**Kick-off: heavy six-axis robot arm for track-mounted cells**

Our customers build inspection and handling cells. They need a six-axis industrial robot arm that rides on their floor track, lifts heavy castings off pallets, turns them over and holds them inside a shielded cabinet. We supply the arm on its carriage plate; they add track, gripper and controller. Plan for 3,000 a year.

What it must do:
- Carry 165 kg at the tool face, with the wrist centre reaching 2,655 mm from the vertical axis.
- Bear tool moments of 850 N m about the wrist's roll and bend axes, and 400 N m about the tool axis.
- Turn at 95°/s or more on the three main axes and 130°/s on the wrist axes.
- Serve the full circle around it, with no dead sector.
- Pass its wrist, and the 900 mm of arm behind the wrist centre, through a round opening of 400 mm.
- Repeat within ±0.3 mm.
- Weigh at most 1,750 kg with its plate.
- Run on 400 V three-phase at 3 kW average.
- Be sealed to IP54, and to IP67 at the wrist.
- Bring 24 V signals and compressed air to the elbow for the tool.
- Let any motor come off without dismantling the arm.

Fixed interfaces and standards:
- Tool face to ISO 9409-1-125-6-M10.
- Four track blocks, centred 910 mm apart along the track and 788 mm across it. Each has four M12 holes, 80 mm apart along and 100 mm across.
- ISO 10218-1. Mechanical stops on the three main axes must hold at full load, speed and reach.

This is a middle-priced product: cost counts, but a stopped cell costs the user more.

We are a sand foundry and machine works. We cannot grind or lap gear-tooth flanks, and we have no heat treatment for light-alloy castings.

---

**What full reach costs the shoulder**

I start with the arm stretched out. The shoulder axis J2 sits 312 mm ahead of the vertical axis J1, the lower arm is 1,075 mm long, and the wrist centre lies 1,280 mm along the forearm and 225 mm above the elbow axis. From J3 that is √(1,280² + 225²) = 1,300 mm. With the lower arm 76° forward, the reach is 312 + 1,075 × sin 76° + 1,300 = 2,655 mm.

The load weighs 165 × 9.81 = 1,619 N. At the flange, 215 mm beyond the wrist centre, it hangs 2.56 m from J2 and gives 4.1 kN m. I budget 90 kg for the wrist, 210 kg for elbow and forearm, and 170 kg for the lower arm. These add about 2.1, 2.3 and 0.8 kN m, so J2 must hold some 9.3 kN m.

A 30 N m motor through a ratio of 217 gives 30 × 217 × 0.8 = 5.2 kN m. I could nearly double that drive, or balance the arm. A counterweight at 0.5 m would need 5.4 kN m / (9.81 × 0.5 m) = 1,100 kg, which the mass limit rules out. I choose a spring balancer behind the shoulder.

Its rod pulls on a 224 mm crank on the lower arm, and leaning either way draws the rod out. Two nested springs of 23 and 18 mm bar give about 68 N/mm together. They are squeezed by 142 mm at rest and 217 mm more at full reach, so they pull with 10 to 24 kN. At full reach the line of pull passes 221 mm from J2, and 24.4 kN × 0.221 m = 5.4 kN m. About 3.9 kN m is left for the motor at full stretch. In the worst posture, with a large tool moment, I estimate 5.1 kN m. That is inside the rating, but only just.

**A wrist that fits through the door**

The 400 mm opening decides the layout of the forearm. The simple wrist has a motor on each axis. A J5 motor is 196 mm long and would stand outside a reducer that already ends 134 mm from the centre. That makes 330 mm on one side, where the opening allows 200.

So the three wrist motors sit at the elbow and drive through the forearm by three concentric shafts of 47, 31 and 17 mm. The widest corner of the wrist, at the J5 reducer's screws, is then about 175 mm from the forearm's axis, or 350 mm across. The price is a chain of gears, and a controller that must correct J5 and J6 when J4 turns, and J6 when J5 turns. The 17 mm shaft would whirl at about 2,200 rpm, so reducers of ratio 41 in the head keep it near 1,500.

**Gears without flank grinding**

Carburised teeth distort in the quench, and we cannot grind them afterwards. The fast spur gears are therefore finish-hobbed last, from heat-treated 42CrMo4. The bevel gears run below 5 m/s, so I harden them and tumble them smooth. Shims set their cones. A J5 bevel mesh with 0.16 mm of play on a 42 mm radius, divided by 41, moves the flange by 0.02 mm.

**What each axis needs and gets**

±0.3 mm at 2,655 mm is 0.4 arcminute, too fine for ordinary planetary boxes with a few arcminutes of play. Each axis ends in a bought cycloidal reducer, whose own bearings carry the joint; at J5 a bearing in the opposite cheek helps.

- **J1:** 2,980 N m rated, 8,950 peak. The stretched arm has about 2,600 kg m², so full speed takes some 0.6 s.
- **J2:** 5,200 N m rated against the estimated 5,100.
- **J3:** the load gives 1,619 N × 1.515 m = 2.5 kN m and the wrist 1.1. With the full tool moment, and the forearm's weight, I expect 4.3 to 4.4 against 4,520 N m.
- **J4 and J5:** 980 N m each against 850.
- **J6:** 490 N m against 400.

At 110°/s the J2 motor turns at 3,980 of its 4,000 rpm and the J3 motor at 4,710 of 5,000.

**Castings and the one-sided arm**

Base, turret, lower arm, elbow housing, wrist body and head are sand-cast ductile iron, milled where they mate. Weldments would suit a few dozen a year; at 3,000, cored castings save the welding and put metal where it works. Ductile iron also stands up to the stops, where grey iron could snap.

A forked lower arm would be stiffer, but it would enclose both joints. A one-sided arm leaves the J2 and J3 motors in the open. It is hollow, with walls of about 14 mm, and the harness passes inside.

The forearm is A356 aluminium, used as cast. In iron it would weigh 2.6 times as much, at the end where weight costs most. Hardened washers spread the 45 kN of each flange screw to about 145 MPa. As-cast A356 yields at roughly 85 to 125 MPa, so the seats may sink and the screws slacken: the flange and its washers must be made wider before release.

A 25 mm steel plate, 1,250 × 1,050 mm, joins the base to the sixteen track screws.

**Stopping a runaway**

A fixed lug and pin on J1 would cost a sector of the circle. A toggle hangs in the turret instead and swings aside at a pin in the base, so J1 stops one degree past 180° either way. The pin tapers from 60 to 40 mm through a 100 mm well, so a crash bends that whole length. It absorbs 5.7 kJ, which is what J1 brings. A safety stop needs more, so a thicker pin must be worked out, and with it the load on toggle and turret.

J2 and J3 run into mild steel cups that crush and are then replaced. A J2 cup has 684 mm² of section. At about 280 MPa it yields under 190 kN, and over 30 mm takes 5.7 kJ against 5.0. A J3 cup has 415 mm². To take the 1.9 kJ that J3 brings within 12 mm, it would have to harden to about 385 MPa, or 160 kN; at 280 MPa it would take only 1.4 kJ. So it is free to fold 20 mm: 116 kN × 20 mm = 2.3 kJ, against 2.1 with the longer fall. That costs J3 2° of range at each end, and leaves it 245°.

**Cables, assembly and service**

J1's motor stands beside the axis, so the harness can rise through a lined pipe in the middle. Motors fill the centres of J2 and J3, so there the harness loops round the joints in conduit. It ends on a bracket at the elbow with a tool socket and an air union.

We build upward: plate, base, J1 reducer, turret, J2 drive, lower arm and balancer. The springs are closed in a press. Elbow and forearm are built on a bench. The wrist body then goes on without its head, so its gears can be turned by hand until each spline enters; the splines meet 8 mm apart. Head, wrist motors and harness follow.

**Check against the brief**

- **Payload and reach:** 2,655 mm met on paper; 165 kg not yet shown. With the full tool moment J2 and J3 have only 2 to 5% in hand on budgeted masses, which heavier castings could use up. Their sums, and that of J2's brake, must be redone with weighed parts; then both are to be tested.
- **Tool moments:** met, 980, 980 and 490 N m.
- **Speed:** met, 110°/s on the main axes, 150 on J4 and J5, 220 on J6.
- **Full circle:** met, ±180°.
- **Opening:** met, about 350 mm with the head in line, and at most 228 mm over the arm behind it.
- **Repeatability:** to be tested. J1's spur mesh alone allows 0.1 mm at full reach.
- **Mass:** planned at 1,431 kg with the plate. Castings may bring it to about 1,560, still inside the limit; to be weighed.
- **Supply:** 400 V met; the 3 kW average is to be tested.
- **Sealing:** to be tested.
- **Tool services:** met at the elbow bracket.
- **Motor removal:** met, at J2 only with the lower arm upright. Every axis except J1 must be propped first, since the brake leaves with the motor. A prop alone won't do at J2 while the arm is stretched out: with the load off, the springs' 5.4 kN m can lift an arm of 9.3 − 4.1 = 5.2. Upright, they pull only 6 mm off J2's axis, and 10 kN × 0.006 m = 0.06 kN m; with the forearm ahead, the wrist's 90 kg × 9.81 × 1.28 m = 1.1 kN m keeps the arm on its prop. If the motor is dead, a hoist brings the arm there with the brake released. The harness bracket has to come off before the J3 motor.
- **Interfaces:** track pattern met, 910 × 788 mm with holes 80 × 100 mm apart; tool face met, six M10 on 125 mm. ISO 10218-1 also depends on the customer's controller; to be tested with it.
- **Stops:** not met as drawn. J2 and J3 have margin on paper if their cups yield at 280 MPa, J1 has none. At the 235 MPa that S235 guarantees, the cups would take only 4.8 and 1.95 kJ, so their steel must be ordered to a higher minimum. With the stronger pin, all three need a crash test. It must also show that the as-cast forearm survives, since a J3 cup that hardens puts 160 kN × 0.236 m = 38 kN m on that joint.
- **Cost:** not costed.

Two parts will wear. In strokes up to 60° either way the balancer springs' stress swings by some 360 MPa, and their life there still needs a fatigue sum and a test. Repeated strokes from upright to the full 76° give them a life of the order of 100,000. If they break, J2's brake must still hold arm and load, with the full tool moment: (9.3 + 0.5) kN m / 217 = 45 N m at the motor. A brake matched to the motor's own 30 N m would slip, so this motor is bought with one of 50 N m. With the forearm folded right back, the J3 conduit flexes at about 79 mm radius where 117 is usual. Jobs that live at those ends need the conduit inspected, and the springs, which the barrel hides, changed by a count of strokes well short of that life. Both points stay open: the J3 loop must be rerouted, or J3's range cut, to keep 117 mm, and the buyer must tell us how many full strokes to expect, as many would call for less stressed springs.

The model that follows still lacks the stronger stop pin, the wider forearm flange and washers, the stronger steel for the cups and the cure for the J3 loop, and these hold up its release.

design.py (build123d, millimetres) builds the pieces and their assembly, and ends with product, the parts list, where each made piece names the folder of its shop programs. Its other words: bodies: what moves as one, the first standing still; joins: how the copies of a body hold; joints: a tree, each at 0 in the pose drawn; stops: copies that meet at the end of a range; loops: pins that close a linkage; couples: gears, screws, belts and cables; followers: pushed along until they touch; springs: their two ends; order: each copy with the way it comes from, and how far; show: about six seconds of the product at work; stands: false if it is held, hung or bolted down; mounted: what a wall, door or bench holds; pushed: stays until it is moved on; part_of: the larger machine; yearly: how many are made in a year; spec: the ratings, loads, sizes and flows of such a product; drives: what moves each axis; tools: tool points with their payload; harnesses: wires and cables with their ends, holds and runs, cut to length; tolerances: datums, sizes and fits that matter, by piece. Part 1 of 5:

FILE: design.py
"""Six-axis industrial arm: 165 kg payload, 2655 mm reach, spring balancer, three wrist motors behind the elbow."""
import math
from collections import defaultdict, namedtuple
from contextlib import contextmanager
from functools import cache

from build123d import *


X, Y, Z = Vector(1, 0, 0), Vector(0, 1, 0), Vector(0, 0, 1)


def side(x, y=0, z=0):
    """A plane that looks to the robot's right."""
    return Plane((x, y, z), Y, X)


def fore(y, x=0, z=0):
    """A plane that looks forward."""
    return Plane((x, y, z), X, Y)


def level(z, x=0, y=0):
    """A plane that looks up."""
    return Plane((x, y, z), X, Z)


def flip(plane):
    return Plane(plane.origin, plane.x_dir, -plane.z_dir)


def polar(r, angle):
    return r * math.cos(math.radians(angle)), r * math.sin(math.radians(angle))


def ring(r, count, first=0):
    return tuple(polar(r, first + k * 360 / count) for k in range(count))


def moved(plane, point):
    return Plane(plane.from_local_coords(Vector(*point)), plane.x_dir, plane.z_dir)


def outward(plane, point):
    """A plane moved to a point, with its x away from where it was."""
    origin = moved(plane, point).origin
    return Plane(origin, origin - plane.origin, plane.z_dir)


def radial(axis, r, angle):
    """A plane that looks away from an axis."""
    out = axis.from_local_coords(polar(1, angle)) - axis.origin
    return Plane(axis.origin + out * r, axis.z_dir.cross(out), out)


# ---------------------------------------------------------------- kinds of feature
PITCH = {4: 0.7, 5: 0.8, 6: 1, 8: 1.25, 10: 1.5, 12: 1.75, 16: 2, 20: 2.5, 24: 3, 30: 1.5}
TAP_DRILL = {4: 3.3, 5: 4.2, 6: 5, 8: 6.8, 10: 8.5, 12: 10.2, 16: 14, 20: 17.5, 24: 21}
CLEARANCE = {4: 4.5, 5: 5.5, 6: 6.6, 8: 9, 10: 11, 12: 13.5, 16: 17.5, 20: 24}
HEAD = {4: 7, 5: 8.5, 6: 10, 8: 13, 10: 16, 12: 18, 16: 24, 20: 30}
DOWEL_LONG, DOWEL_PLAY = {6: 16, 8: 20, 16: 40}, 0.02

Hole = namedtuple("Hole", "plane d depth tap tap_depth ream", defaults=(0, 0, 0))  # drilled down from its plane
Seat = namedtuple("Seat", "plane d high fit island", defaults=(False, 0))  # round face or bore above its plane; a fit has a lead-in
Flat = namedtuple("Flat", "plane long wide high corner", defaults=(10,))  # rectangular face or pocket above its plane
Profile = namedtuple("Profile", "outer inner")  # (radius, z) along a turned piece
Gear = namedtuple("Gear", "module teeth z0 z1 backlash", defaults=(0.06,))
Bevel = namedtuple("Bevel", "module teeth mate face")
Keyway = namedtuple("Keyway", "wide to")  # DIN 6885, measured from the axis
Clamp = namedtuple("Clamp", "d long high span")  # DIN 3015 part 1
Buffer = namedtuple("Buffer", "d bore long r overrun fold")  # a crush cup, so far from its joint's axis; it is met so many degrees past the range, and shortens by its fold
Motor = namedtuple("Motor", "name square plate body long brake cap cap_long pilot circle screw bearing shaft shaft_long key end_screw amps kg")


class Dowel(namedtuple("Dowel", "d plane")):
    """A pin that stands half on each side of a joint's face."""

    def hole(self, way=-1, play=0, through=0):
        """Reamed into what lies under the face (-1) or over it (1)."""
        deep = through or DOWEL_LONG[self.d] / 2 + 2
        return Hole(self.plane if way < 0 else flip(self.plane), self.d - (0.2 if self.d < 13 else 0.5), deep, 0, deep - 0.5, self.d + play)

    def on(self, frame):
        return self._replace(plane=Plane(frame.location * self.plane.location))


class Screws(namedtuple("Screws", "size length grip plane points")):
    """A pattern of cap screws: their heads bear on the plane, and the thread begins grip below it."""

    def planes(self, down=0):
        return [moved(self.plane, (*p, -down)) for p in self.points]

    def clear(self):
        return [Hole(p, CLEARANCE[self.size], self.grip + 1) for p in self.planes()]

    def tapped(self, through=0):
        thread = (through or self.length - self.grip) + 2 * PITCH[self.size]
        return [Hole(p, TAP_DRILL[self.size], thread + 2 * PITCH[self.size], self.size, thread) for p in self.planes(self.grip)]

    def sunk(self, d, high):
        return [Seat(p, d, high) for p in self.planes()]

    def dowel(self):
        """The pin that clocks the joint, between the first two screws."""
        a, b = map(Vector, self.points[:2])
        return Dowel(8 if self.size > 8 else 6, outward(self.plane.offset(-self.grip), (a + b).normalized() * a.length))

    def on(self, frame):
        return self._replace(plane=Plane(frame.location * self.plane.location))


def groups(r, count, step, first):
    """Three groups of screws, one on each post of a reducer's carrier."""
    return tuple(polar(r, first + 120 * g + (k - (count - 1) / 2) * step) for g in range(3) for k in range(count))


# A cycloidal reducer stands on its output face. Radii: carrier, pin ring, case body, case flange, bore, crank circle, sun.
Reducer = namedtuple("Reducer", "name ratio thick carrier pins body rim bore cranks sun case flange post spigot case_screws carrier_screws input_bearing bearings_at", defaults=(None, ()))


def carrier_dowel(reducer):
    screws = reducer.carrier_screws
    return Dowel(8 if screws.size > 10 else 6, outward(level(0), polar(math.hypot(*screws.points[0]), reducer.post + 180)))


# ---------------------------------------------------------------- axes and pose
PLATE_THICK = 25
J2_OUT, J2_UP, ARM_LONG, ELBOW_UP, FOREARM_LONG, FLANGE_OUT = 312, 670, 1075, 225, 1280, 215
LEAN, DIP, WRIST_BEND = 16, 42.5, 42.5  # lower arm back from upright, forearm under the horizon, head up from the forearm
J1_RANGE, J2_RANGE, J3_RANGE, J4_RANGE, J5_RANGE, J6_RANGE = (-180, 180), (-76, 60), (-77, 168), (-360, 360), (-125, 125), (-360, 360)
PAYLOAD = 165

DRAFT, STOCK, LEAD_IN, SLIP, EASY, TIGHT = 1.2, 3, 0.8, 0.04, 0.2, 0.03  # casting draft and stock; chamfer; play of a close and an easy spigot; press fit
SPLINE_PLAY, BEVEL_PLAY = 0.03, 0.16  # backlash of a spline and of a bevel mesh
CORD, GROOVE_DEEP, GROOVE_WIDE = 2, 1.5, 2.6  # a face O-ring is squeezed by 25% and fills 80% of its groove
BEARINGS = {"6820": (100, 125, 13), "6010": (50, 80, 16), "6012": (60, 95, 18), "6911": (55, 80, 13), "6909": (45, 68, 12), "6809": (45, 58, 7), "7009": (45, 75, 16),
            "6812": (60, 78, 10), "6008": (40, 68, 15), "6006": (30, 55, 13), "16006": (30, 55, 9), "6005": (25, 47, 12), "6905": (25, 42, 9), "6204": (20, 47, 14),
            "6004": (20, 42, 12), "6804": (20, 32, 7), "NKI20": (20, 32, 16), "6002": (15, 32, 9), "6800": (10, 19, 5)}
# Pressed rings take up a bearing's clearance, so it is bought with more: the J5 wheel's 6909 and 6911 lose 18 and 21 um, and keep 12 and 17 at least
CLEARANCE_CLASS = dict.fromkeys(("6909", "6911", "6012", "6005", "6804", "16006"), " C4") | dict.fromkeys(("6010", "6905", "NKI20"), " C3") | {"6820": " 2RS C3"}
SHIMS, SHIM = {"Neck shim": (60, 75), "Gear shim": (20, 26), "Mitre shim": (15, 21)}, 0.5  # DIN 988 packs; each is picked at assembly, 0.2 to 0.8 thick

# ---------------------------------------------------------------- motors and reducers
# The windings give 1.3, 1.5 and 1.5 N m an ampere, and at most 369 V of back EMF at their axes' full speed
MAIN_MOTOR = Motor("AC servo motor 4.5 kW 22 Nm 5000 rpm 400 V 17 A with 90 V brake, absolute encoder and shaft seal", 174, 20, 168, 190, 50, 104, 46, 114.3, 200, 12, "6008", 35, 48, Keyway(10, 20.8), 12, 17, 24)
SHOULDER_MOTOR = MAIN_MOTOR._replace(name="AC servo motor 5.5 kW 30 Nm 4000 rpm 400 V 20 A with 90 V brake of 50 Nm, absolute encoder and shaft seal", long=227, amps=20, kg=29)
WRIST_MOTOR = Motor("AC servo motor 2.5 kW 12 Nm 4000 rpm 400 V 8 A with 90 V brake, absolute encoder and shaft seal", 130, 14, 124, 150, 44, 80, 46, 110, 145, 8, "6006", 24, 38, Keyway(8, 15.3), 10, 8, 10)
MOTOR_SPIGOT, MOTOR_SEAL_WALL = 5, 6  # each shaft stands in a grease chamber, so an FKM lip seal in the spigot keeps the grease from winding, brake and encoder

RV1 = Reducer("hollow cycloidal reducer, RV-400C class", 37, 125, 178, 198, 212, 245, 50, 130, 84, (9, 96), (9, 66), 30, 0,
              Screws(12, 80, 59, level(125), tuple(polar(229, a) for a in (40, 50, 60, *range(120, 250, 10), 300, 310, 320))),
              Screws(16, 130, 100, level(100), groups(152, 4, 14, 30)), "6820", (87,))
RV2 = Reducer("cycloidal reducer, RV-550E class", 217, 140, 142, 158, 170, 196, 20, 85, 16, (9, 147), (105, 135), 0, 0,
              Screws(12, 50, 30, flip(level(105)), ring(183, 18)), Screws(12, 70, 50.76, flip(level(-50.76)), groups(128, 6, 18, 0)))
RV3 = Reducer("cycloidal reducer, RV-500N class", 257, 130, 115, 129, 139, 162, 18, 70, 12, (15, 106), (34, 56), 90, 0,
              Screws(10, 40, 22, flip(level(34)), ring(151, 24)), Screws(16, 70, 43.76, flip(level(-43.76)), groups(92, 4, 20, 30)))
RV4 = Reducer("hollow cycloidal reducer, RV-100C class", 36, 85, 71, 82, 90, 112, 24, 48, 29, (9, 76), (14, 55), 30, 100,
              Screws(8, 60, 41, flip(level(14)), ring(102, 12, 15)), Screws(10, 80, 68, level(68), groups(60, 3, 20, 30)), "6809", (61,))
# A ratio of 41 keeps the long shafts at 1500 rpm and the bevel gears under 5 m/s
RV5 = Reducer("cycloidal reducer, RV-100N class", 41, 75, 68, 80, 88, 108, 11.5, 39, 19.5, (8, 72), (50, 72), 60, 92,
              Screws(8, 35, 22, level(72), ring(99, 12, 15)), Screws(10, 75, 60, level(60), groups(57, 3, 18, 60)), "6204", (-5, 46))
RV6 = Reducer("cycloidal reducer, RV-60N class", 41, 62, 57, 66, 74, 92, 10, 33, 16.5, (5, 48), (10, 28), 90, 63,
              Screws(8, 30, 18, flip(level(10)), ring(83, 10, 18)), Screws(8, 20, 6.5, flip(level(-6.5)), groups(49, 3, 20, 30)), "6002", (8,))


def sealed(face, d, deep):
    """A pilot bore with the groove for an O-ring at its mouth."""
    return [Seat(face.offset(-GROOVE_DEEP), d + 2 * GROOVE_WIDE, GROOVE_DEEP + 0.5), Seat(face.offset(-deep), d, deep - GROOVE_DEEP, True)]


def motor_screws(motor, plane):
    return Screws(motor.screw, {12: 40, 8: 25}[motor.screw], motor.plate, flip(plane).offset(motor.plate), ring(motor.circle / 2, 4, 45))


# ---------------------------------------------------------------- carriage plate and base, from the mounting face
PLATE_WIDE, PLATE_BACK, PLATE_FRONT = 1250, -560, 490
TRACK_SCREWS = Screws(12, 40, PLATE_THICK + 2.5, level(2.5), tuple((s * x, y) for s in (-1, 1) for x in (415, 495) for y in (-488, -388, 300, 400)))
FOOT_HALF, FOOT_FRONT, FOOT_HIGH, BASE_BACK, BASE_HIGH, BASE_WALL = 310, 362, 40, -368, 184, 18
BASE_BODY = ((288, -187, 20), (288, 237, 20), (250, 272, 20), (-250, 272, 20), (-288, 237, 20), (-288, -187, 20), (-250, -222, 20), (250, -222, 20))
TUNNEL_HALF, TUNNEL_HIGH, BASE_BOSS, BASE_TOP = 205, 200, 254, 205
FOOT_SCREWS = Screws(20, 65, 41, level(41), tuple((s * x, y) for s in (-1, 1) for x, y in ((275, -275), (238, -312), (275, 325), (215, 330))))
J1 = level(200)
PIPE_D, PIPE_BORE, PIPE_PILOT, PIPE_FLANGE, PIPE_FOOT, PIPE_TOP = 90, 78, 95, 130, 184, 410
PIPE_SCREWS = Screws(6, 20, 8, level(PIPE_FOOT + 8), ring(56, 4, 45))
BOX_HALF, BOX_LOW, BOX_HIGH, BOX_DEEP, BOX_SHEET = 258, 4, 203, 60, 2.28
BOX_SCREWS = Screws(6, 12, BOX_SHEET, flip(fore(BASE_BACK - BOX_DEEP - BOX_SHEET)), tuple((x, z) for x in (-150, 150) for z in (17, 190)))
SPACER_STUDS = BOX_SCREWS._replace(length=10, grip=0, plane=flip(fore(BASE_BACK)))
BOX_MIDDLE = BASE_BACK - 28
INLET, AIR_INLET = side(BOX_HALF, BOX_MIDDLE, 86), side(BOX_HALF, BOX_MIDDLE, 174)
INLET_CUTOUT, INLET_HOLES = (35, 112), tuple((x, y) for x in (-16, 16) for y in (-65, 65))  # heavy-duty housing size 24B
SIGNAL_INLET, SIGNAL_SOCKET_D = side(TUNNEL_HALF - 6, -312, 100), 30
BOX_GASKET, BOX_GASKET_SQUEEZED = 3, 2
EARTH_BAR, EARTH_WAYS, EARTH_PITCH = flip(fore(BASE_BACK, -205, 90)), 7, 8
EARTH_SCREWS = Screws(6, 20, 10, EARTH_BAR.offset(10), ((0, -38), (0, 38)))
BATTERY = side(303, 0, 115)
BATTERY_SCREWS = Screws(5, 12, 4, BATTERY.offset(4), ((-84, 0), (84, 0)))
TRUNK_CLAMP, ARM_CLAMP, CLAMP_WIDE, CLAMP_SINK = Clamp(26.9, 59, 42, 40), Clamp(33.7, 71, 58, 52), 30, 14  # groups 4 and 5, for the trunk and for the arm's conduits
BULKHEAD, BULKHEAD_THICK = flip(fore(-246, 0, 95)), 16  # it shuts the dry room of the connectors off from the drained room under the cable pipe
# A round dowel places the base; a diamond pin clocks it, and lets the two holes' distance stray by 0.2 either way
BASE_DOWELS = [Dowel(16, level(0, *p)) for p in ((280, -335), (-140, 325))]
# Its shank is pressed in until the head sits on the plate. The dowel beside a joint's spigot is a diamond pin too, with its lands square to the radius
DIAMOND_LAND, DIAMOND_PLAY, DIAMOND_SHANK = {6: 1, 8: 1, 16: 2.5}, 0.05, {6: 6, 8: 8, 16: 12}
# A toggle hangs in the turret and swings aside at a pin of the base, so that J1 stops a degree past 180 either way
STOP_R, TOGGLE_AT, TOGGLE_UP, TOGGLE_LONG, TOGGLE_WIDE, TOGGLE_THICK, TOGGLE_SWING, TOGGLE_PIN = 290, 130, 325, 97, 40, 32, 32, (20, 70)
TOGGLE, TOGGLE_SLOT, TOGGLE_FACE = radial(level(TOGGLE_UP), STOP_R, TOGGLE_AT), 35, 327
# The pin tapers up through a well, so that a crash bends all that length: it takes J1's 5.7 kJ over 50 mm, with up to 160 kN and 17% of strain, and is then changed
STOP_SEAT = Plane((*polar(STOP_R, TOGGLE_AT + 180), TUNNEL_HIGH), (*polar(1, TOGGLE_AT - 90), 0), Z)
STOP_PIN_D, STOP_PIN_ROOT, STOP_PIN_HIGH = 40, 60, 48
WELL_R, WELL_SPREAD, WELL_DEEP, WELL_WALL, WELL_PLUG = 36, 18, 100, 18, 10
# Four M20 seats in the base take eyebolts or transport brackets, and four M24 in the plate take hoist rings, for robot and plate as one; they come out before it runs
BASE_LIFTS = Screws(20, 30, 0, level(BASE_HIGH - 2), tuple((x, y) for x in (-274, 274) for y in (-125, 220)))
PLATE_LIFTS = Screws(24, PLATE_THICK, 0, level(0), tuple((x, y) for x in (-575, 575) for y in (-300, 440)))
BASE_TOOLING = Screws(8, 30, 0, level(BASE_HIGH), tuple((x, y) for x in (-276, 276) for y in (-70, 150)))


def clamp_screws(clamp, plane, thread=10):
    grip = clamp.high - CLAMP_SINK
    return Screws(6, 5 * math.ceil((grip + thread) / 5), grip, plane.offset(grip), ((-clamp.span / 2, 0), (clamp.span / 2, 0)))


# ---------------------------------------------------------------- turret
TABLE_R, TABLE_LOW, TABLE_HIGH, DRUM_R, DRUM_HIGH, GEAR_ROOF = 255, 266, 335, 205, 398, 364
CENTRE_TEETH, J1_TEETH = Gear(3, 110, 328, 358, 0.12), Gear(3, 24, 160, 194, 0.12)
J1_CENTRES = CENTRE_TEETH.module * (CENTRE_TEETH.teeth + J1_TEETH.teeth) / 2
TOWER_HIGH, STEADY_AT = 520, 119  # J1 motor's face; its pinion's bearing under that
MOTOR1 = Plane((J1_CENTRES, 0, TOWER_HIGH), Y, -Z)
CENTRE_SCREWS = Screws(8, 35, 21, level(CENTRE_TEETH.z0 + 21), ring(66, 6))
RING_R, RING_FACE, WEB_THICK, WALL_THICK, WALL_RIM = 250, -55, 22, 63, 28
TRUNNION_BACK, TRUNNION_UP, BALANCER_X, TRUNNION_SPAN = -260, 660, -158, 187
WALL_OUTLINE = ((200, 360, 45), (J2_OUT, J2_UP, RING_R), (-20, 925, -130), (-255, 670, 100), (-170, 360, 45))
CABLE_ARCH = ((24, 405, 25), (5, 555, 44), (-24, 405, 25))
PEDESTAL, PEDESTAL_THICK = ((205, 350, 30), (345, 490, 50), (120, 600, 45), (100, 350, 30)), 52  # it carries the ring of J2 down to the table
RIB_IN, RIB_THICK = 58, 26  # two ribs tie the wall to the motor's tower
FRONT_RIB = ((10, 385), (190, 385), (190, 498), (100, 498), (100, 540, 20), (86, 600, 40), (86, 675, 20), (10, 775))
REAR_RIB = ((10, 385), (190, 385), (190, 498), (100, 498), (100, 530, 20), (10, 635))
CHEEK_IN, CHEEK_OUT = -314, -347
CHEEK_OUTLINE = ((204, 342, 20), (194, 450, 30), (165, 470, 30), (TRUNNION_BACK, TRUNNION_UP, 64), (-180, 347, 25))
J2_FACE = -190
J2_CASE, MOTOR2 = side(J2_FACE, J2_OUT, J2_UP), Plane((2, J2_OUT, J2_UP), -Y, -X)
TRUNNIONS = (flip(side(BALANCER_X - TRUNNION_SPAN, TRUNNION_BACK, TRUNNION_UP)), side(BALANCER_X + TRUNNION_SPAN, TRUNNION_BACK, TRUNNION_UP))
PIN_D, PIN_SHANK, PIN_CAP, PIN_CAP_THICK = 40, 50, 94, 12
PIN_SCREWS = Screws(6, 16, 5, level(5), ring(37, 4, 45))
TURRET_CLAMPS = {TRUNK_CLAMP: flip(fore(RIB_IN, 54, 650)), ARM_CLAMP: Plane((92 - ARM_CLAMP.high / 2, 360, 505), Z, X)}
# Mild steel cups on cast lugs stop an overrun, and are changed afterwards. At full load, speed and reach, with rotor and weight, J2 brings 5 kJ and J3 2.1
# They crush under 190 and 116 kN, and so take 5.7 and 2.3 kJ before the balancer's springs close or two links meet
J2_BUFFER, J3_BUFFER = Buffer(40, 27, 60, 225, 1, 30), Buffer(28, 16, 44, 236, 0.5, 20)
BUFFER_SCREW = Screws(8, 20, 6, level(6), ((0, 0),))


def buffer_seat(axis, buffer, angle, way):
    """The face of a lug, whose buffer meets a striker that runs past this angle."""
    out, ahead = (Vector(0, *polar(1, angle + way * (buffer.overrun + turn))) for turn in (0, 90))
    return Plane(axis.origin + out * buffer.r + ahead * buffer.long, out, -ahead)


def lug_outline(seats, corners, r=6):
    """Circles round corners (outward, back from the cast face) of each seat."""
    points = [seat.from_local_coords((u, 0, STOCK - r - back)) for seat in seats for u, back in corners]
    middle = sum(points, Vector()) / len(points)
    return [(p.Y, p.Z, r) for p in sorted(points, key=lambda p: math.atan2((p - middle).Z, (p - middle).Y))]


def lug_face(seat, floor, up, high=40):
    middle = seat.offset(12).origin
    return Flat(Plane((floor, middle.Y, middle.Z), seat.x_dir, up), 70, 24, high)


STRIKER = (27, 68)  # angles of the faces of the lower arm's striker
J2_STOPS = [buffer_seat(side(-78, J2_OUT, J2_UP), J2_BUFFER, face + limit, way) for face, limit, way in zip(STRIKER, J2_RANGE, (-1, 1))]

# ---------------------------------------------------------------- lower arm, from J2 with z along it
HUB2_R, HUB3_R, ARM_WALL, ARM_EDGE, ARM_PARTING = 193, 163, 13, 14, -170
ARM_OUTLINE = ((0, 0, HUB2_R), (-45, 270, 300), (-35, 760, 300), (0, ARM_LONG, HUB3_R), (-232, 735, -220), (-162, 310, -150))
ARM_OUT, HUB2_IN, HUB3_IN = -292, -102, -138
ARM_FRONT_VIEW = ((ARM_OUT, -220), (HUB2_IN, -220), (HUB2_IN, 264, 80), (-52, 364, 160), (-78, 570, 400), (HUB3_IN, 770, 250), (HUB3_IN, 1270),
                  (-218, 1270), (-222, 1060, 250), (-270, 880, 60), (ARM_OUT, 380, 2000))
ARM_ROOM_VIEW = ((-277, 90), (-117, 90), (-117, 268, 95), (-67, 367, 145), (-93, 567, 380), (-160, 775, 250), (-160, 1040), (-212, 1040), (-255, 878, 45), (-277, 380, 2000))
RECESS2, RECESS3 = (177, 158, -236), (147, 126, -189)  # radius at the mouth and on the floor; floor
PANEL, PANEL_FLOOR = (62, 212, 412, 725), -272  # the sunk panel of the outer face
CRANK, LUG_R, LUG_FACE, FORK_WIDE = 224, 56, -291, 56
CRANK_PIN = flip(side(LUG_FACE, -CRANK))
J3_FACE = -150
J2_CARRIER, J3_CARRIER = side(J2_FACE), side(J3_FACE, 0, ARM_LONG)
WASHER_THICK = 4.76
WINDOWS, WINDOW_D, WINDOW_BOSS = (side(-54, 122, 385), side(-78, 126, 590)), 84, 136  # cable windows
WINDOW_SCREWS = Screws(6, 16, 6, level(6), ring(55, 4, 45))
ELBOW_STRIKER = (24, 99)
J3_STOPS = [buffer_seat(side(-123, 0, ARM_LONG), J3_BUFFER, face + limit, way) for face, limit, way in zip(ELBOW_STRIKER, J3_RANGE, (-1, 1))]

# ---------------------------------------------------------------- balancer, from its pivot with z toward the rod's eye
BARREL_R, BARREL_BORE, BARREL_MOUTH, BARREL_CONE, BARREL_END, BARREL_BOSS = 146, 131, 248, -175, -222, 153
FRONT_THICK, EAR_R, EAR_CIRCLE, COVER_D, COVER_THICK = 24, 21, 158, 124, 4.76
BARREL_SCREWS = Screws(16, 50, FRONT_THICK, level(BARREL_MOUTH + FRONT_THICK), ring(EAR_CIRCLE, 4, 45))
REAR_SCREWS = Screws(6, 14, COVER_THICK, flip(level(BARREL_END - COVER_THICK)), ring(52, 4, 45))
REAR_VENT = Hole(flip(level(BARREL_END, 0, -96)), 10, 18)
ROD_D, ROD_THREAD, DISC_AT, DISC_THICK, EYE_R, EYE_WIDE, EYE_SHANK, NEEDLE_D, NEEDLE_WIDE = 45, 24, -182, 20, 40, 50, 68, 47, 20
NEEDLE_SEAT = NEEDLE_D - 0.04  # R6, for a drawn cup
# The springs pull with 10 to 25 kN. Of its rated 5.2 kN m they leave J2 at most 4.5 with the load at the flange, and 5.1 with the wrist at its rated moment
# They are preset to their solid length, where they see 810 and 840 MPa; EN 13906-1 allows about 830 and 860 in such bar
# They stay 39 short of it at the end of J2's range, and 6 short when the forward cup is fully crushed
Spring = namedtuple("Spring", "wire outside coils free hand seat")  # seat: its step on the disc
SPRING_SEAT, SPRING_PILOT, SPRING_PLAY = 256, 10, 4  # in the front plate; height of a pilot, and its play
SPRINGS = {"Outer": Spring(23, 250, 5.75, 580, "right", DISC_AT), "Inner": Spring(18, 190, 7.5, 570, "left", DISC_AT + SPRING_PILOT)}
PILOTS = {which: s.outside - 2 * s.wire - SPRING_PLAY for which, s in SPRINGS.items()}
PIN_Y, PIN_Z = (a + b for a, b in zip((J2_OUT, J2_UP), polar(CRANK, 180 + LEAN)))
EYE_HOME, BUSH_D, BUSH_FLANGE, FRONT_HUB = J2_OUT - TRUNNION_BACK - CRANK, 56, 6, 172  # the eye with the rod fully in
EYE_AT = math.hypot(PIN_Y - TRUNNION_BACK, PIN_Z - TRUNNION_UP)

# ---------------------------------------------------------------- elbow and forearm, from J3 with y along the forearm
ELBOW_R, ELBOW_IN, ELBOW_OUT, ELBOW_LUG = 200, -133, -44, -113
ELBOW_WEB = ((60, -40, 115), (212, 110, 36), (212, 170, 36), (70, 150, 42))
PLUG_ROOM, WEB_WINDOW = ((-4, 176, 12), (-4, 218, 12), (-60, 218, 12), (-60, 176, 12)), ((180, 40, 16), (196, 72, 16), (162, 72, 16))  # for the plug of the J6 motor, and for the web's core
J3_CASE, MOTOR3 = side(J3_FACE), Plane((28, 0, 0), Z, -X)
MOTOR_FACE, GEARBOX_R, GEARBOX_ROOM, GEARBOX_FRONT, GEARBOX_PILOT, GEARBOX_SIDE = 112, 132, 102, 255, 210, 162
WRIST_AXES = ("J4", "J5", "J6")
WHEEL_TEETH = {"J4": Gear(2, 96, 191, 207), "J5": Gear(2, 76, 171, 187), "J6": Gear(2, 45, 138, 154)}
PINION_TEETH = {j: Gear(2, n, WHEEL_TEETH[j].z0 - MOTOR_FACE - 1, WHEEL_TEETH[j].z1 - MOTOR_FACE - 0.5) for j, n in zip(WRIST_AXES, (24, 34, 23))}
PINION_ROOMS = {"J4": 32, "J5": 54, "J6": 38}  # radii of the gearbox's cored lobes
MOTOR_BEARING = {"J4": -37, "J5": 32, "J6": 124}  # where each motor lies round the forearm's axis, from the right upward
MOTOR_AT = {j: polar(WHEEL_TEETH[j].teeth + PINION_TEETH[j].teeth, MOTOR_BEARING[j]) for j in WRIST_AXES}
WRIST_MOTORS = {j: Plane((x, MOTOR_FACE, ELBOW_UP + z), -Z if j == "J6" else X, Y) for j, (x, z) in MOTOR_AT.items()}
SHAFT_LINE = fore(0, 0, ELBOW_UP)
FOREARM_FLANGE, FOREARM_END, BELL_R, PADS, PAD_HIGH = 280, 1000, 114, (540, 715), 94
FOREARM_WASHER = (13, 24, 3)
FOREARM_SCREWS = Screws(12, 45, FOREARM_FLANGE + FOREARM_WASHER[2] - GEARBOX_FRONT, SHAFT_LINE.offset(FOREARM_FLANGE + FOREARM_WASHER[2]), ring(119, 12, 15))
J4 = flip(SHAFT_LINE.offset(1055))
SEAL_PLATE_D, SEAL_PLATE_BACK, SEAL_PLATE_FRONT, J4_SEAL = 166, 944, 956, (56, 72, 8)  # they keep the J4 reducer's grease out of the forearm
# Where the two bearings of each wrist wheel begin: J4's lie in the forearm, J5's in the J4 wheel, J6's in the rear wall and the J5 wheel
WHEEL_BEARINGS, END_FLOAT, HUB_SEAL, HUB_END = {"J4": (250, 296), "J5": (191, 221), "J6": (125.5, 171)}, 0.5, (55, 72, 8), 324
KEEPER_SCREWS = Screws(10, 20, 4, flip(SHAFT_LINE.offset(GEARBOX_FRONT - 9)), ring(57, 4))  # their washers keep the J4 wheel's bearing in
BRACKET_SHEET, BRACKET_BEND, BRACKET_LOW, BRACKET_TOP, BRACKET_FRONT, BRACKET_LEG = 6.35, 8, 160, 245, 250, 62
BRACKET_TAIL = ((-32, BRACKET_TOP, 8), (-32, 222, 8), (104, 208, 12), (46, 96, 8), (87, 62, 8), (215, BRACKET_LOW, 20))
BRACKET_SCREWS = Screws(8, 20, BRACKET_SHEET, side(GEARBOX_SIDE + BRACKET_SHEET), ((160, 215), (200, 185)))
ELBOW_CLAMP = Plane(side(GEARBOX_SIDE + BRACKET_SHEET, *polar(140, 50)).location * Rot(0, 0, 50))
TIE_POST, POST_LONG = Screws(8, 16, BRACKET_SHEET, flip(side(GEARBOX_SIDE, -20, 234)), ((0, 0),)), 90
TOOL_OUTLET, AIR_OUTLET = fore(BRACKET_FRONT, GEARBOX_SIDE + 38, 222), fore(BRACKET_FRONT, GEARBOX_SIDE + 38, 184)
TOOL_SOCKET_D, UNION_D = 20, 14
# Long shafts: outside, bore, rear end, front end, splined length behind and in front. Splines are module 1, and enter the wrist 8 mm after one another
SHAFTS = {"J4": (47, 36.625, 237, 970, 36, 35), "J5": (31, 20.75, 186, 1098, 32, 31.5), "J6": (17, 0, 139, 1167, 43, 52)}  # the thinnest whirls at 2200 rpm, and runs at 1500 at most
PILOT_NOSE = 2  # a plain nose at each end finds its hub, and the teeth rise from it on a round
RUN_OUT, RELIEF, RELIEF_ROUND = 11.5, 4.6, 4  # room for the hob beside a spline: its width, what it takes off the diameter, its corners
SHAFT_RING, SHAFT_RING_BORE = (42, 3), 47.4  # an O-ring beside each spline of the J4 shaft, squeezed by 17% in a bore that the broach clears, shuts the spline off from the dry forearm
SHAFT_GROOVES, SHAFT_GROOVE_ROUND = [(y - 0.3, y + 0.3) for y in (284, 924)], 2  # the flat of each ring's groove, and its corners

# ---------------------------------------------------------------- wrist, from its centre
NECK_R, HUB_R, HUB_HALF, FORK_HALF, WRIST_DRUM_R = 48, 56, 62, 66, 118
J4_CARRIER, J5, J6 = flip(fore(J4.origin.Y - FOREARM_LONG)), flip(side(-HUB_HALF)), flip(fore(200))
J5_PINION, J5_WHEEL, MITRE = Bevel(3, 20, 28, 13), Bevel(3, 28, 20, 13), Bevel(2.5, 18, 18, 10)
SPUR_TEETH = Gear(2.5, 41, 98, 112)
CROSS_OUT = SPUR_TEETH.module * SPUR_TEETH.teeth  # from J5 to the second cross shaft
NECK_BEARINGS, CROSS_BEARINGS, CARTRIDGE_D, CASE_FLOOR, CASE_FACE, CASE_ROOM, CASE_R = (80, 134), (34, 76), 60, 84, 123, 56, 70
NECK_FLOOR, MITRE_FLOOR, MITRE_BEARING = 186, 78, 28  # floors of the J4 pilot and of the bevel pinion's bore; the mitre wheel's bearing
SLEEVE_SCREWS = Screws(5, 16, 6, level(NECK_FLOOR + 6), ring(44, 4, 45))
CARTRIDGE_FLANGE, CARTRIDGE_LIP, LID_THICK, GASKET_THICK, GASKET_SQUEEZED = 88, 37, 3.04, 0.5, 0.4
CARTRIDGE_SCREWS = Screws(5, 16, 4 + LID_THICK, level(CASE_FLOOR + 4 + LID_THICK), ring(38, 4, 45))
LID_SCREWS = Screws(5, 12, LID_THICK + GASKET_SQUEEZED, side(CASE_FACE + GASKET_SQUEEZED + LID_THICK),
                    tuple((y + polar(63, a)[0], polar(63, a)[1]) for y, turn in ((0, 180), (CROSS_OUT, 0)) for a in (turn - 100, turn - 35, turn + 35, turn + 100)))
CAP_D, CAP_HIGH = 182, 14
CAP_SCREWS = Screws(4, 16, 9, level(RV5.case[1] + 9), ring(85.5, 6))
# Tool face to ISO 9409-1-125-6-M10
FLANGE_D, FLANGE_CIRCLE, FLANGE_PILOT, FLANGE_RECESS, FLANGE_THICK = 160, 125, 80, 8, FLANGE_OUT - J6.origin.Y

# Grease ports, M10, and their depths. The chambers run full of fluid grease, which enters on one side of each reducer and leaves on the other
# J1 is filled from the base until grease leaves the motor's tower, above the spur stage and its bearings; elbow gearbox and wrist share a fill through the long shafts
J1_DRAIN = fore(245, 0, 192)
GREASE = {"Base": [(J1_DRAIN, 80)],
          "Turret": [(side(J1_CENTRES + 67, 0, 440), 22), (side(3, J2_OUT, J2_UP + 134), 39), (side(3, J2_OUT + 134, J2_UP), 39)],
          "Balancer front plate": [(Plane((0, 48, BARREL_MOUTH + FRONT_THICK), X, (0, *polar(1, 55))), 42)],
          "Elbow housing": [(level(ELBOW_UP + GEARBOX_R - 2, 0, 190), 34), (side(GEARBOX_SIDE, 190, 285), 22), (Plane((-12, -150, 0), Z, (*polar(1, -28), 0)), 38)],
          "Forearm": [(side(BELL_R - 2, SEAL_PLATE_FRONT + 10, ELBOW_UP), 40)],
          "Wrist body": [(level(HUB_R - 2), 22), (radial(J4_CARRIER.offset(-14), 72, 330), 26)],
          "Wrist head": [(radial(fore(148), RV6.rim - 2, 72), 36), (level(CASE_R, 104, CROSS_OUT / 2), 22)],
          "J5 cover": [(level(RV5.case[1] + CAP_HIGH, 0, 60), 22)],
          "J6 reducer carrier": [(flip(level(-5)), 22)]}
# On each side of a joint is a reamed hole; at the axis's zero the two take the pins of a mastering gauge
MASTERING = {"Base": [radial(level(194), BASE_BOSS + 4, 75)],
             "Turret": [radial(level(285), TABLE_R, 75), radial(side(-30, J2_OUT, J2_UP), RING_R - 2, -20)],
             "Lower arm": [radial(side(-130), HUB2_R, -20), radial(side(-160, 0, ARM_LONG), HUB3_R, 135)],
             "Elbow housing": [radial(side(-60), ELBOW_R, 135)],
             "Forearm": [level(ELBOW_UP + BELL_R, 0, FOREARM_END - 14)],
             "Wrist body": [radial(J4_CARRIER.offset(-14), 74, 90), level(70, -50)],
             "Wrist head": [level(WRIST_DRUM_R, -88), radial(J6.offset(40), RV6.rim, 108)],
             "Tool flange": [radial(level(-FLANGE_THICK / 2), FLANGE_D / 2, 108)]}


# ================================================================ modelling helpers
def arcs(corners):
    """A closed wire through corners (start, middle, end); a corner without a middle is sharp."""
    edges = []
    for (a, m, b), (following, _, _) in zip(corners, corners[1:] + corners[:1]):
        edges += ([Edge.make_three_point_arc(a, m, b)] if m else []) + [Edge.make_line(b, following)]
    return Wire(edges)


def belt(circles, inset=0):
    """The outline that runs anticlockwise round circles (x, y, r); a negative radius is a hollow."""
    rounds = [(Vector(x, y), r - inset) for x, y, r in circles]
    if len(rounds) == 1:
        return Wire.make_circle(rounds[0][1], Plane(rounds[0][0]))
    normals = [math.degrees(math.atan2((q - p).Y, (q - p).X) - math.acos((r - s) / (q - p).length)) for (p, r), (q, s) in zip(rounds, rounds[1:] + rounds[:1])]
    corners = []
    for (p, r), come, go in zip(rounds, normals[-1:] + normals, normals):
        swing = (go - come) % 360 if r > 0 else -((come - go) % 360)
        corners.append(tuple(p + Vector(polar(r, come + swing * f)) for f in (0, 0.5, 1)))
    return arcs(corners)


def oblong(x0, x1, y0, y1, r):
    return (x1 - r, y0 + r, r), (x1 - r, y1 - r, r), (x0 + r, y1 - r, r), (x0 + r, y0 + r, r)


def rounded(points):
    """The face within points (x, y) or (x, y, corner radius); a negative radius is a chamfer."""
    corners = []
    for before, here, after in zip((points[-1], *points), points, (*points[1:], points[0])):
        p = Vector(here[:2])
        if len(here) == 2:
            corners.append((p, None, p))
            continue
        u, v = (Vector(before[:2]) - p).normalized(), (Vector(after[:2]) - p).normalized()
        if here[2] < 0:
            corners += [(p - w * here[2], None, p - w * here[2]) for w in (u, v)]
            continue
        half = math.radians(u.get_angle(v)) / 2
        leg = here[2] / math.tan(half)
        corners.append((p + u * leg, p + (u + v).normalized() * here[2] * (1 / math.sin(half) - 1), p + v * leg))
    return Face(arcs(corners))


def prism(face, z0, z1, plane=Plane.XY):
    return plane * Solid.extrude(Pos(0, 0, z0) * face, (0, 0, z1 - z0))


def disc(d, z0, z1, plane=Plane.XY):
    return Solid.make_cylinder(d / 2, z1 - z0, plane.offset(z0))


def block(x0, x1, y0, y1, z0, z1):
    return Solid.make_box(x1 - x0, y1 - y0, z1 - z0, Plane((x0, y0, z0)))


def spun(points, plane=Plane.XY):
    """The body of revolution of points (radius, z[, corner radius])."""
    return plane * Solid.revolve(Plane.XZ * rounded(points), 360, Axis.Z)


def tube(d, bore, z0, z1):
    return spun([(bore / 2, z0), (d / 2, z0), (d / 2, z1), (bore / 2, z1)])


def hexagon(flats, z0, z1):
    return prism(rounded(ring(flats / math.sqrt(3), 6)), z0, z1)


def boss(circles, plane, *ends, edge=0, inset=0, draft=DRAFT):
    """A cast body: its outline lies on the plane, and it tapers to one end, or to an end on each side, with rounded edges there."""
    heights = sorted((0, *ends))
    body = Solid.make_loft([Pos(0, 0, h) * belt(circles, inset + abs(h) * math.tan(math.radians(draft))) for h in heights], ruled=True)
    if edge:
        body = body.fillet(edge, [e for e in body.edges() if any(abs((e @ 0).Z - h) + abs((e @ 0.5).Z - h) < 1e-3 for h in ends)])
    return plane * body


def cutter(feature):
    """The room that a machined feature takes out."""
    if isinstance(feature, Flat):
        with BuildSketch() as outline:
            (SlotOverall(feature.long, feature.wide) if 2 * feature.corner == feature.wide else RectangleRounded(feature.long, feature.wide, feature.corner))
        return prism(outline.face(), 0, feature.high, feature.plane)
    r = feature.d / 2
    if isinstance(feature, Seat):
        mouth = [(r, feature.high - LEAD_IN), (r + LEAD_IN + 0.5, feature.high + 0.5)] if feature.fit else [(r, feature.high)]
        return spun([(feature.island / 2, 0), (r, 0), *mouth, (feature.island / 2, mouth[-1][1])], feature.plane)
    wide = (feature.tap or feature.ream) / 2
    mouth = [(r, -feature.tap_depth), (wide, -feature.tap_depth), (wide, 0.5)] if wide else [(r, 0.5)]
    return spun([(0, -feature.depth - 0.6 * r), (r, -feature.depth), *mouth, (0, 0.5)], feature.plane)


def machine(features):
    """Cuts seats, flats or holes out of the piece that is being built."""
    add([cutter(f) for f in features], mode=Mode.SUBTRACT)


def grease_holes(piece):
    return [Hole(p.offset(4), TAP_DRILL[10], deep + 4, 10, 22) for p, deep in GREASE[piece]]


def mastering_holes(piece):
    return [Dowel(6, p.offset(1.5)).hole() for p in MASTERING[piece]]


def stepped(z0, outside, inside=(), chamfer=0.5):
    """A turned profile from steps (diameter, z at which it ends), with a chamfer on every outside corner."""
    def line(steps, out):
        points, z = [], z0
        for k, (d, end) in enumerate(steps):
            for at, way, n in ((z, 1, k - 1), (end, -1, k + 1)):
                drop = out * (d - steps[n][0]) / 2 if 0 <= n < len(steps) else 9
                c = min(chamfer, drop)
                points += [(d / 2 - out * c, at), (d / 2, at + way * c)][::way] if drop > 0 else [(d / 2, at)]
            z = end
        return [p for p, q in zip(points, points[1:] + [(-1, 0)]) if math.dist(p, q) > 1e-6]
    return Profile(line(outside, 1), line(inside, -1) if inside else [(0, z0), (0, outside[-1][1])])


def turn(profile):
    """Revolves a turned profile into the piece that is being built."""
    revolve(Plane.XZ * rounded(profile.outer + profile.inner[::-1]), Axis.Z)


def half_tooth(module, teeth, r, backlash):
    """Half the angle that a 20 degree involute tooth spans at radius r."""
    pitch, pressure = module * teeth / 2, math.radians(20)
    roll = math.acos(min(1, pitch * math.cos(pressure) / r))
    return math.degrees((math.pi * module / 2 - backlash) / (2 * pitch) + math.tan(pressure) - pressure - math.tan(roll) + roll)


def tooth_gaps(gear):
    """What the hob takes out; a tooth stands on +x."""
    pitch = gear.module * gear.teeth / 2
    root, tip = pitch - 1.25 * gear.module, pitch + 1.1 * gear.module
    foot = max(root, pitch * math.cos(math.radians(20)))
    corners = []
    for k in range(gear.teeth):
        for way in (-1, 1):
            low, *flank = [Vector(polar(r, k * 360 / gear.teeth + way * half_tooth(gear.module, gear.teeth, r, gear.backlash))) for r in (root, foot, (foot + tip) / 2, tip)]
            corners += ([(low, None, low)] * (foot - root > 0.01) + [tuple(flank[::-way])])[::-way]
    return prism(Face(Wire.make_circle(tip + 1), [arcs(corners)]), gear.z0, gear.z1)


def spline(d, z0, z1):
    return Gear(1, round(d) - 2, z0, z1, SPLINE_PLAY / 2)


def spline_outline(d):
    """The broached mate of a splined shaft of diameter d."""
    teeth, radii = round(d) - 2, (d / 2 - 2, d / 2 - 1.3, d / 2 - 0.6, d / 2 + 0.15)
    return [polar(r, k * 360 / teeth + way * half_tooth(1, teeth, r, -SPLINE_PLAY / 2)) for k in range(teeth) for way in (-1, 1) for r in radii[::-way]]


def spline_bore(d):
    return d - 3.8


def keyway(key, z0, z1):
    return block(0, key.to, -key.wide / 2, key.wide / 2, z0, z1)


def on_cone(bevel, height, back=0):
    """(radius, z) from the apex of a point that stands height modules over the pitch cone, back from the heel."""
    angle, reach = math.atan2(bevel.teeth, bevel.mate), bevel.module * math.hypot(bevel.teeth, bevel.mate) / 2
    k, t = 1 - back / reach, height * bevel.module
    return k * (reach * math.sin(angle) + t * math.cos(angle)), k * (reach * math.cos(angle) - t * math.sin(angle))


def bevel_blank(bevel, shank, inside=(), rim=2.2):
    """A bevel gear's turned profile: toe, tip cone, back cone, and the steps of its shank."""
    toe, heel, back = on_cone(bevel, 0.9, bevel.face), on_cone(bevel, 0.9), on_cone(bevel, -rim)
    return Profile([toe, heel, (heel[0], heel[1] + 1), (back[0], back[1] + 1), (shank[0][0] / 2, back[1] + 1), *stepped(back[1] + 1, shank).outer[2:]], stepped(toe[1], shank, inside).inner)


def bevel_gap(bevel):
    """The outline, at the heel, of a tooth gap that lies on +x; its flanks run straight to the apex."""
    teeth = bevel.teeth / math.cos(math.atan2(bevel.teeth, bevel.mate))
    pitch = Vector(on_cone(bevel, 0)[0], 0, on_cone(bevel, 0)[1])

    def point(height, way):
        (r, z), unrolled = on_cone(bevel, height), bevel.module * (teeth / 2 + height)
        p = Vector(*polar(r, way * (180 / teeth - half_tooth(bevel.module, teeth, unrolled, BEVEL_PLAY / 2)) * unrolled / r), z)
        return p * (pitch.dot(pitch) / p.dot(pitch))
    left, right = ([point(h, way) for h in (-1.25, -0.7, 0.2, 1.1)] for way in (1, -1))
    return arcs([tuple(left[:0:-1]), (left[0], None, left[0]), (right[0], None, right[0]), tuple(right[1:])])


def bevel_gaps(bevel):
    gap = Solid.make_loft([bevel_gap(bevel).scale(k, about=(0, 0, 0)) for k in (0.45, 1.15)], ruled=True)
    return [Rot(0, 0, (k + 0.5) * 360 / bevel.teeth) * gap for k in range(bevel.teeth)]


# ================================================================ castings: the skin as cast, the cored rooms, the machining
def well_outline(wall=0):
    return [(x, 0, WELL_R + wall) for x in (-WELL_SPREAD, WELL_SPREAD)]


@cache
def base_skin():
    floor = level(-STOCK)
    with BuildPart() as skin:
        add(boss(oblong(-FOOT_HALF, FOOT_HALF, BASE_BACK + 2, FOOT_FRONT, 30), floor, FOOT_HIGH + STOCK, edge=4))
        add(boss(BASE_BODY, floor, BASE_HIGH + STOCK, edge=10))
        add(boss(oblong(-TUNNEL_HALF, TUNNEL_HALF, BASE_BACK + 4, -120, 16), floor, TUNNEL_HIGH + STOCK, edge=8))
        add(boss(oblong(-6 - BOX_HALF, BOX_HALF + 6, BASE_BACK - 5.8, BASE_BACK + 21, 6), floor, BASE_TOP + STOCK, edge=3, draft=1.05))
        add(spun([(0, BASE_HIGH - 10), (BASE_BOSS + 12, BASE_HIGH - 10), (BASE_BOSS, BASE_TOP, 8), (0, BASE_TOP)]))
        add(boss(well_outline(WELL_WALL + 4), STOP_SEAT.offset(-TUNNEL_HIGH), TUNNEL_HIGH + 1, edge=6))
        add(boss(well_outline(), STOP_SEAT.offset(6), -6 - WELL_DEEP, edge=2, draft=1.5), mode=Mode.SUBTRACT)
        add(boss(oblong(-16, 16, J1_DRAIN.origin.Y, 290, 6), level(BASE_TOP + 1), BASE_HIGH - BASE_TOP), mode=Mode.SUBTRACT)  # notch for the lower J1 grease port
    return skin.part


@cache
def base_rooms():
    floor, roof = level(-STOCK - 1), BASE_HIGH - 22
    with BuildPart() as room:
        add(boss(oblong(BASE_WALL + 2 - FOOT_HALF, FOOT_HALF - BASE_WALL - 2, -224, 274, 80), floor, roof + STOCK + 1, edge=12))
        add(boss(oblong(BASE_WALL - TUNNEL_HALF, TUNNEL_HALF - BASE_WALL, BASE_BACK + 20, -150, 20), floor, TUNNEL_HIGH - 16, edge=10))
        add(prism(Face(belt(oblong(-172, 172, 28, 168, 20))), -60, 15, flip(fore(BASE_BACK))))
        add(spun([(0, roof - 13), (RV1.carrier, roof - 13, 10), (RV1.carrier + 36, BASE_HIGH), (0, BASE_HIGH)]), mode=Mode.SUBTRACT)
        add(prism(Face(belt(oblong(-TUNNEL_HALF, TUNNEL_HALF, -120, 120, 5)), [belt([(0, 0, WINDOW_D / 2)])]), -BULKHEAD_THICK, 0, BULKHEAD), mode=Mode.SUBTRACT)
        add(boss(well_outline(WELL_WALL + 4), STOP_SEAT, -TUNNEL_HIGH - 10), mode=Mode.SUBTRACT)
        add([boss([(0, 0, 28)], p, -56, edge=8) for p in BASE_LIFTS.planes()], mode=Mode.SUBTRACT)
        add(disc(PIPE_D, roof - 20, BASE_TOP + 5))
    return [room.part, disc(STOP_PIN_ROOT - 2 * STOCK, -TUNNEL_HIGH - 10, 1 - WELL_DEEP, STOP_SEAT)]


BASE_CUTS = {
    "mounting face": [Flat(flip(level(0, 0, -5)), 2 * FOOT_HALF + 30, FOOT_FRONT - BASE_BACK + 40, 10)],
    "drains": [Flat(flip(level(6, FOOT_HALF - 10, y)), 60, 24, 8) for y in (-110, 150)],
    "grease channel": [Flat(level(PIPE_FOOT + 2, 0, 111), 14, 116, J1.origin.Z - PIPE_FOOT - 2, 6)],
    "stop pin seat": [Seat(flip(STOP_SEAT.offset(1 - WELL_DEEP)), STOP_PIN_ROOT, TUNNEL_HIGH - WELL_DEEP + 1, True)],
    "eyebolt seats": BASE_LIFTS.sunk(42, 6),
    "J1 reducer seat": [Seat(J1, 2 * RV1.carrier + EASY, BASE_TOP - J1.origin.Z, True), Seat(level(PIPE_FOOT), PIPE_FLANGE + 1, J1.origin.Z - PIPE_FOOT, True)],
    "pipe pilot": sealed(level(PIPE_FOOT), PIPE_PILOT, 6),
    "bolt seats": [Seat(p, 42, 6) for p in FOOT_SCREWS.planes(3)],
    "box face": [Flat(flip(fore(BASE_BACK, 0, BOX_HIGH / 2)), 2 * BOX_HALF + 30, BOX_HIGH + 30, 12)],
    "battery pad": [Flat(BATTERY, 190, 90, 8)],
    "socket face": [Seat(SIGNAL_INLET, 44, 6)]}
WELL_DRAIN = Hole(radial(STOP_SEAT.offset(6 - WELL_DEEP), WELL_R + WELL_WALL + 3, 270), 8, 30)

BASE_HOLES = [*FOOT_SCREWS.clear(), *RV1.carrier_screws.on(J1).tapped(), *PIPE_SCREWS.tapped(), *SPACER_STUDS.tapped(), *BATTERY_SCREWS.tapped(),
              Hole(BATTERY, 14, 22), *EARTH_SCREWS.tapped(), *WINDOW_SCREWS.on(BULKHEAD).tapped(BULKHEAD_THICK), Hole(SIGNAL_INLET, 28.5, 22, SIGNAL_SOCKET_D, 19),
              *grease_holes("Base"), *mastering_holes("Base"), *BASE_LIFTS.tapped(), WELL_DRAIN,
              carrier_dowel(RV1).on(J1).hole(), *(pin.hole(1, DOWEL_PLAY) for pin in BASE_DOWELS), *BASE_TOOLING.tapped(24)]


def casting(skin, rooms, cuts, holes):
    with BuildPart() as piece:
        add(skin)
        add(rooms, mode=Mode.SUBTRACT)
        machine([feature for features in cuts.values() for feature in features])
        machine(holes)
    return piece.part


def make_base():
    return casting(base_skin(), base_rooms(), BASE_CUTS, BASE_HOLES)


def toggle_fan(wall, inner, outer):
    """What the J1 toggle sweeps, with a wall round it, between two radii."""
    r = TOGGLE_WIDE / 2 + wall
    return prism(Face(belt([(0, 0, r + 2), *((*polar(TOGGLE_LONG, s * TOGGLE_SWING - 90), r) for s in (-1, 1))])), inner - STOP_R, outer - STOP_R, TOGGLE)


def toggle_housing():
    return toggle_fan(18, TABLE_R - 20, TOGGLE_FACE) & disc(4 * TABLE_R, TABLE_LOW + 4, DRUM_HIGH)


@cache
def turret_skin():
    tower, pivot, pad = level(0, J1_CENTRES), (TRUNNION_BACK, TRUNNION_UP), MOTOR2.origin.X + STOCK
    with BuildPart() as skin:
        # right wall: a web with a rim, the ring of J2, and the arch that the harness passes
        add(boss(WALL_OUTLINE, side(0), WALL_THICK, edge=10))
        add(boss(WALL_OUTLINE, side(WALL_THICK + 1), WEB_THICK - WALL_THICK - 1, inset=WALL_RIM, draft=10), mode=Mode.SUBTRACT)
        add(boss(CABLE_ARCH, side(WEB_THICK + 2), -WEB_THICK - 4, draft=4), mode=Mode.SUBTRACT)
        add(spun([(0, RING_FACE - 2), (RING_R - 3.2, RING_FACE - 2, -4), (RING_R - 2, 0), (0, 0)], side(0, J2_OUT, J2_UP)))
        add(spun([(0, pad), (152, pad), (172, -16), (204, -16, -8), (207, WEB_THICK + 1), (0, WEB_THICK + 1)], side(0, J2_OUT, J2_UP)), mode=Mode.SUBTRACT)
        add(boss([(*pivot, 52)], side(10), TRUNNIONS[1].origin.X + STOCK - 10))
        x, y, z = TURRET_CLAMPS[ARM_CLAMP].origin
        add(boss(oblong(-18, 18, -40, 40, 10), side(-20, y, z), x + STOCK + 20))
        # pedestal, ribs and stop lugs
        add(boss(PEDESTAL, side(0), -PEDESTAL_THICK, edge=8) - disc(2 * RV2.rim + 24, -60, 5, side(0, J2_OUT, J2_UP)))
        add(prism(rounded(FRONT_RIB), -RIB_IN - RIB_THICK, -RIB_IN, Plane.XZ))
        add(prism(rounded(REAR_RIB), RIB_IN, RIB_IN + RIB_THICK, Plane.XZ))
        for seat in J2_STOPS:
            add(boss(lug_outline([seat], ((-18, 0), (18, 0), (-34, 84), (-62, 66))), side(0), -98, edge=2))
        add(toggle_housing())
        # table over the J1 gears, and the tower of the J1 motor
        add(spun([(0, TABLE_LOW - STOCK), (TABLE_R, TABLE_LOW - STOCK), (TABLE_R, TABLE_HIGH, 10), (DRUM_R + 3, TABLE_HIGH + 5, -5), (DRUM_R, DRUM_HIGH, -14), (0, DRUM_HIGH)]))
        add(spun([(0, 288), (114, 288, -9), (112, 388, -18), (68, 394, -10), (68, TOWER_HIGH - 38), (88, TOWER_HIGH - 18), (0, TOWER_HIGH - 18)], tower))
        add(boss(oblong(-92, 92, -92, 92, 20), tower.offset(TOWER_HIGH + STOCK), -30, edge=5))
        # deck and left cheek, which carry the balancer
        add(boss(oblong(-203, 226, 318, 374, 20), side(0), CHEEK_IN - 8))
        add(boss(CHEEK_OUTLINE, side(CHEEK_IN), CHEEK_OUT - CHEEK_IN, edge=6))
        add(boss([(*pivot, 56)], side(CHEEK_OUT + 5), TRUNNIONS[0].origin.X - STOCK - CHEEK_OUT - 5))
        add(prism(rounded([(CHEEK_IN - 5, 360), (CHEEK_IN + 75, 360), (CHEEK_IN + 12, 378, 40), (CHEEK_IN - 5, 455)]), -200, 185, Plane.XZ))
    return skin.part


@cache
def turret_rooms():
    tower = level(0, J1_CENTRES)
    with BuildPart() as gears:
        add(spun([(0, TABLE_LOW - 10), (RV1.body - STOCK, TABLE_LOW - 10), (RV1.body - STOCK, 300), (182, 318), (182, GEAR_ROOF), (174, GEAR_ROOF + 8), (90, GEAR_ROOF + 8), (80, GEAR_ROOF - STOCK),
                  (44, GEAR_ROOF - STOCK), (44, DRUM_HIGH + 1), (0, DRUM_HIGH + 1)]))
        add(spun([(0, 307), (14, 307), (22, 316), (84, 316), (90, 322), (90, 358), (80, 368), (37, 368), (37, 408), (53, 414), (53, TOWER_HIGH + 10), (0, TOWER_HIGH + 10)], tower))
    # two pockets under the deck; the rib between them braces and feeds the cheek
    deck = [boss(oblong(CHEEK_IN - 2, -150, *span, 16), level(310), 40, edge=8) - disc(2 * TABLE_R + 6, 300, 360) - toggle_housing() for span in ((-180, -45), (45, 203))]
    return [gears.part, *deck, toggle_fan(0, STOP_R - TOGGLE_SLOT / 2, STOP_R + TOGGLE_SLOT / 2), *(disc(PIN_SHANK - 2 * STOCK, -35, 10, p) for p in TRUNNIONS),
            spun([(0, RING_FACE - 10), (RV2.body - STOCK, RING_FACE - 10), (RV2.body - STOCK, -39), (150, -32), (52, -32), (50, 10), (0, 10)], side(0, J2_OUT, J2_UP))]


TURRET_CUTS = {
    "J1 face": [Seat(flip(level(TABLE_LOW)), 2 * TABLE_R + 6, 10)],
    "J1 reducer seat": [Seat(flip(level(298)), 2 * RV1.body, 298 - TABLE_LOW, True)],
    "centre boss": [Seat(flip(level(GEAR_ROOF)), 170, 6)],
    "centre bearing seat": [Seat(flip(level(GEAR_ROOF + 13 + END_FLOAT)), 125, 13 + END_FLOAT, True)],
    "pipe seal seat": [Seat(flip(level(GEAR_ROOF + 27)), 110, 14 - END_FLOAT, True), Seat(flip(level(DRUM_HIGH + 1)), PIPE_D + 4, 12)],
    "J1 motor face": [Flat(flip(MOTOR1), 196, 196, 8)],
    "J1 motor pilot": [*sealed(flip(MOTOR1), MAIN_MOTOR.pilot, 10), Seat(flip(MOTOR1).offset(-STEADY_AT - 34), 80, 46)],
    "bolt seats": RV1.case_screws.on(J1).sunk(25, 52),
    "J2 face": [Seat(flip(J2_CASE).offset(J2_FACE - RING_FACE), 2 * RV2.rim + 3, 8)],
    "buffer faces": [lug_face(p, RING_FACE - 1, -X, 44) for p in J2_STOPS],
    "J2 reducer seat": [Seat(flip(J2_CASE).offset(J2_FACE - RING_FACE - 14), 2 * RV2.body, 14, True)],
    "J2 motor face": [Seat(flip(MOTOR2), 240, 8)],
    "J2 motor pilot": sealed(flip(MOTOR2), MAIN_MOTOR.pilot, 10),
    **{f"{which} trunnion": [Seat(p, d, 8), Seat(p.offset(-33), PIN_SHANK, 33, True)] for which, p, d in zip(("left", "right"), TRUNNIONS, (120, 108))},
    "clamp pad": [Flat(TURRET_CLAMPS[ARM_CLAMP], 88, 48, 6)]}
TURRET_TOOLING = [Screws(8, 30, 0, side(WEB_THICK), ((30, 660), (-130, 720), (0, 730))), Screws(8, 26, 0, level(371), ((-244, 125), (-254, 85), (-230, -155)))]
TURRET_HOLES = [*RV1.case_screws.on(J1).clear(), *RV2.case_screws.on(J2_CASE).tapped(), *motor_screws(MAIN_MOTOR, MOTOR1).tapped(27), *motor_screws(MAIN_MOTOR, MOTOR2).tapped(),
                *(h for p in TRUNNIONS for h in PIN_SCREWS.on(p).tapped()), *(h for clamp, p in TURRET_CLAMPS.items() for h in clamp_screws(clamp, p).tapped()),
                *(h for p in J2_STOPS for h in BUFFER_SCREW.on(p).tapped()), *grease_holes("Turret"), *mastering_holes("Turret"),
                RV1.case_screws.dowel().on(J1).hole(1), RV2.case_screws.dowel().on(J2_CASE).hole(),
                Dowel(TOGGLE_PIN[0], TOGGLE.offset(TOGGLE_FACE - STOP_R)).hole(through=TOGGLE_PIN[1] + 1), *(h for s in TURRET_TOOLING for h in s.tapped())]


def make_turret():
    return casting(turret_skin(), turret_rooms(), TURRET_CUTS, TURRET_HOLES)


def striker(faces, inner, outer, crown, r):
    """Circles round a sector whose two radial faces meet the buffers."""
    first, last = ([(*polar(at, a + way * math.degrees(r / at)), r) for at in (inner, outer)[::way]] for a, way in zip(faces, (1, -1)))
    return [*first, *((*polar(crown, faces[0] + k * (faces[1] - faces[0]) / 3), r) for k in (1, 2)), *last]


def arm_panel(under=0):
    """The sunk panel of the arm's outer face, or the wall under it."""
    return boss(oblong(*PANEL, 30), side(PANEL_FLOOR - 30), 30 + under, inset=-24 - under, draft=38, edge=10)
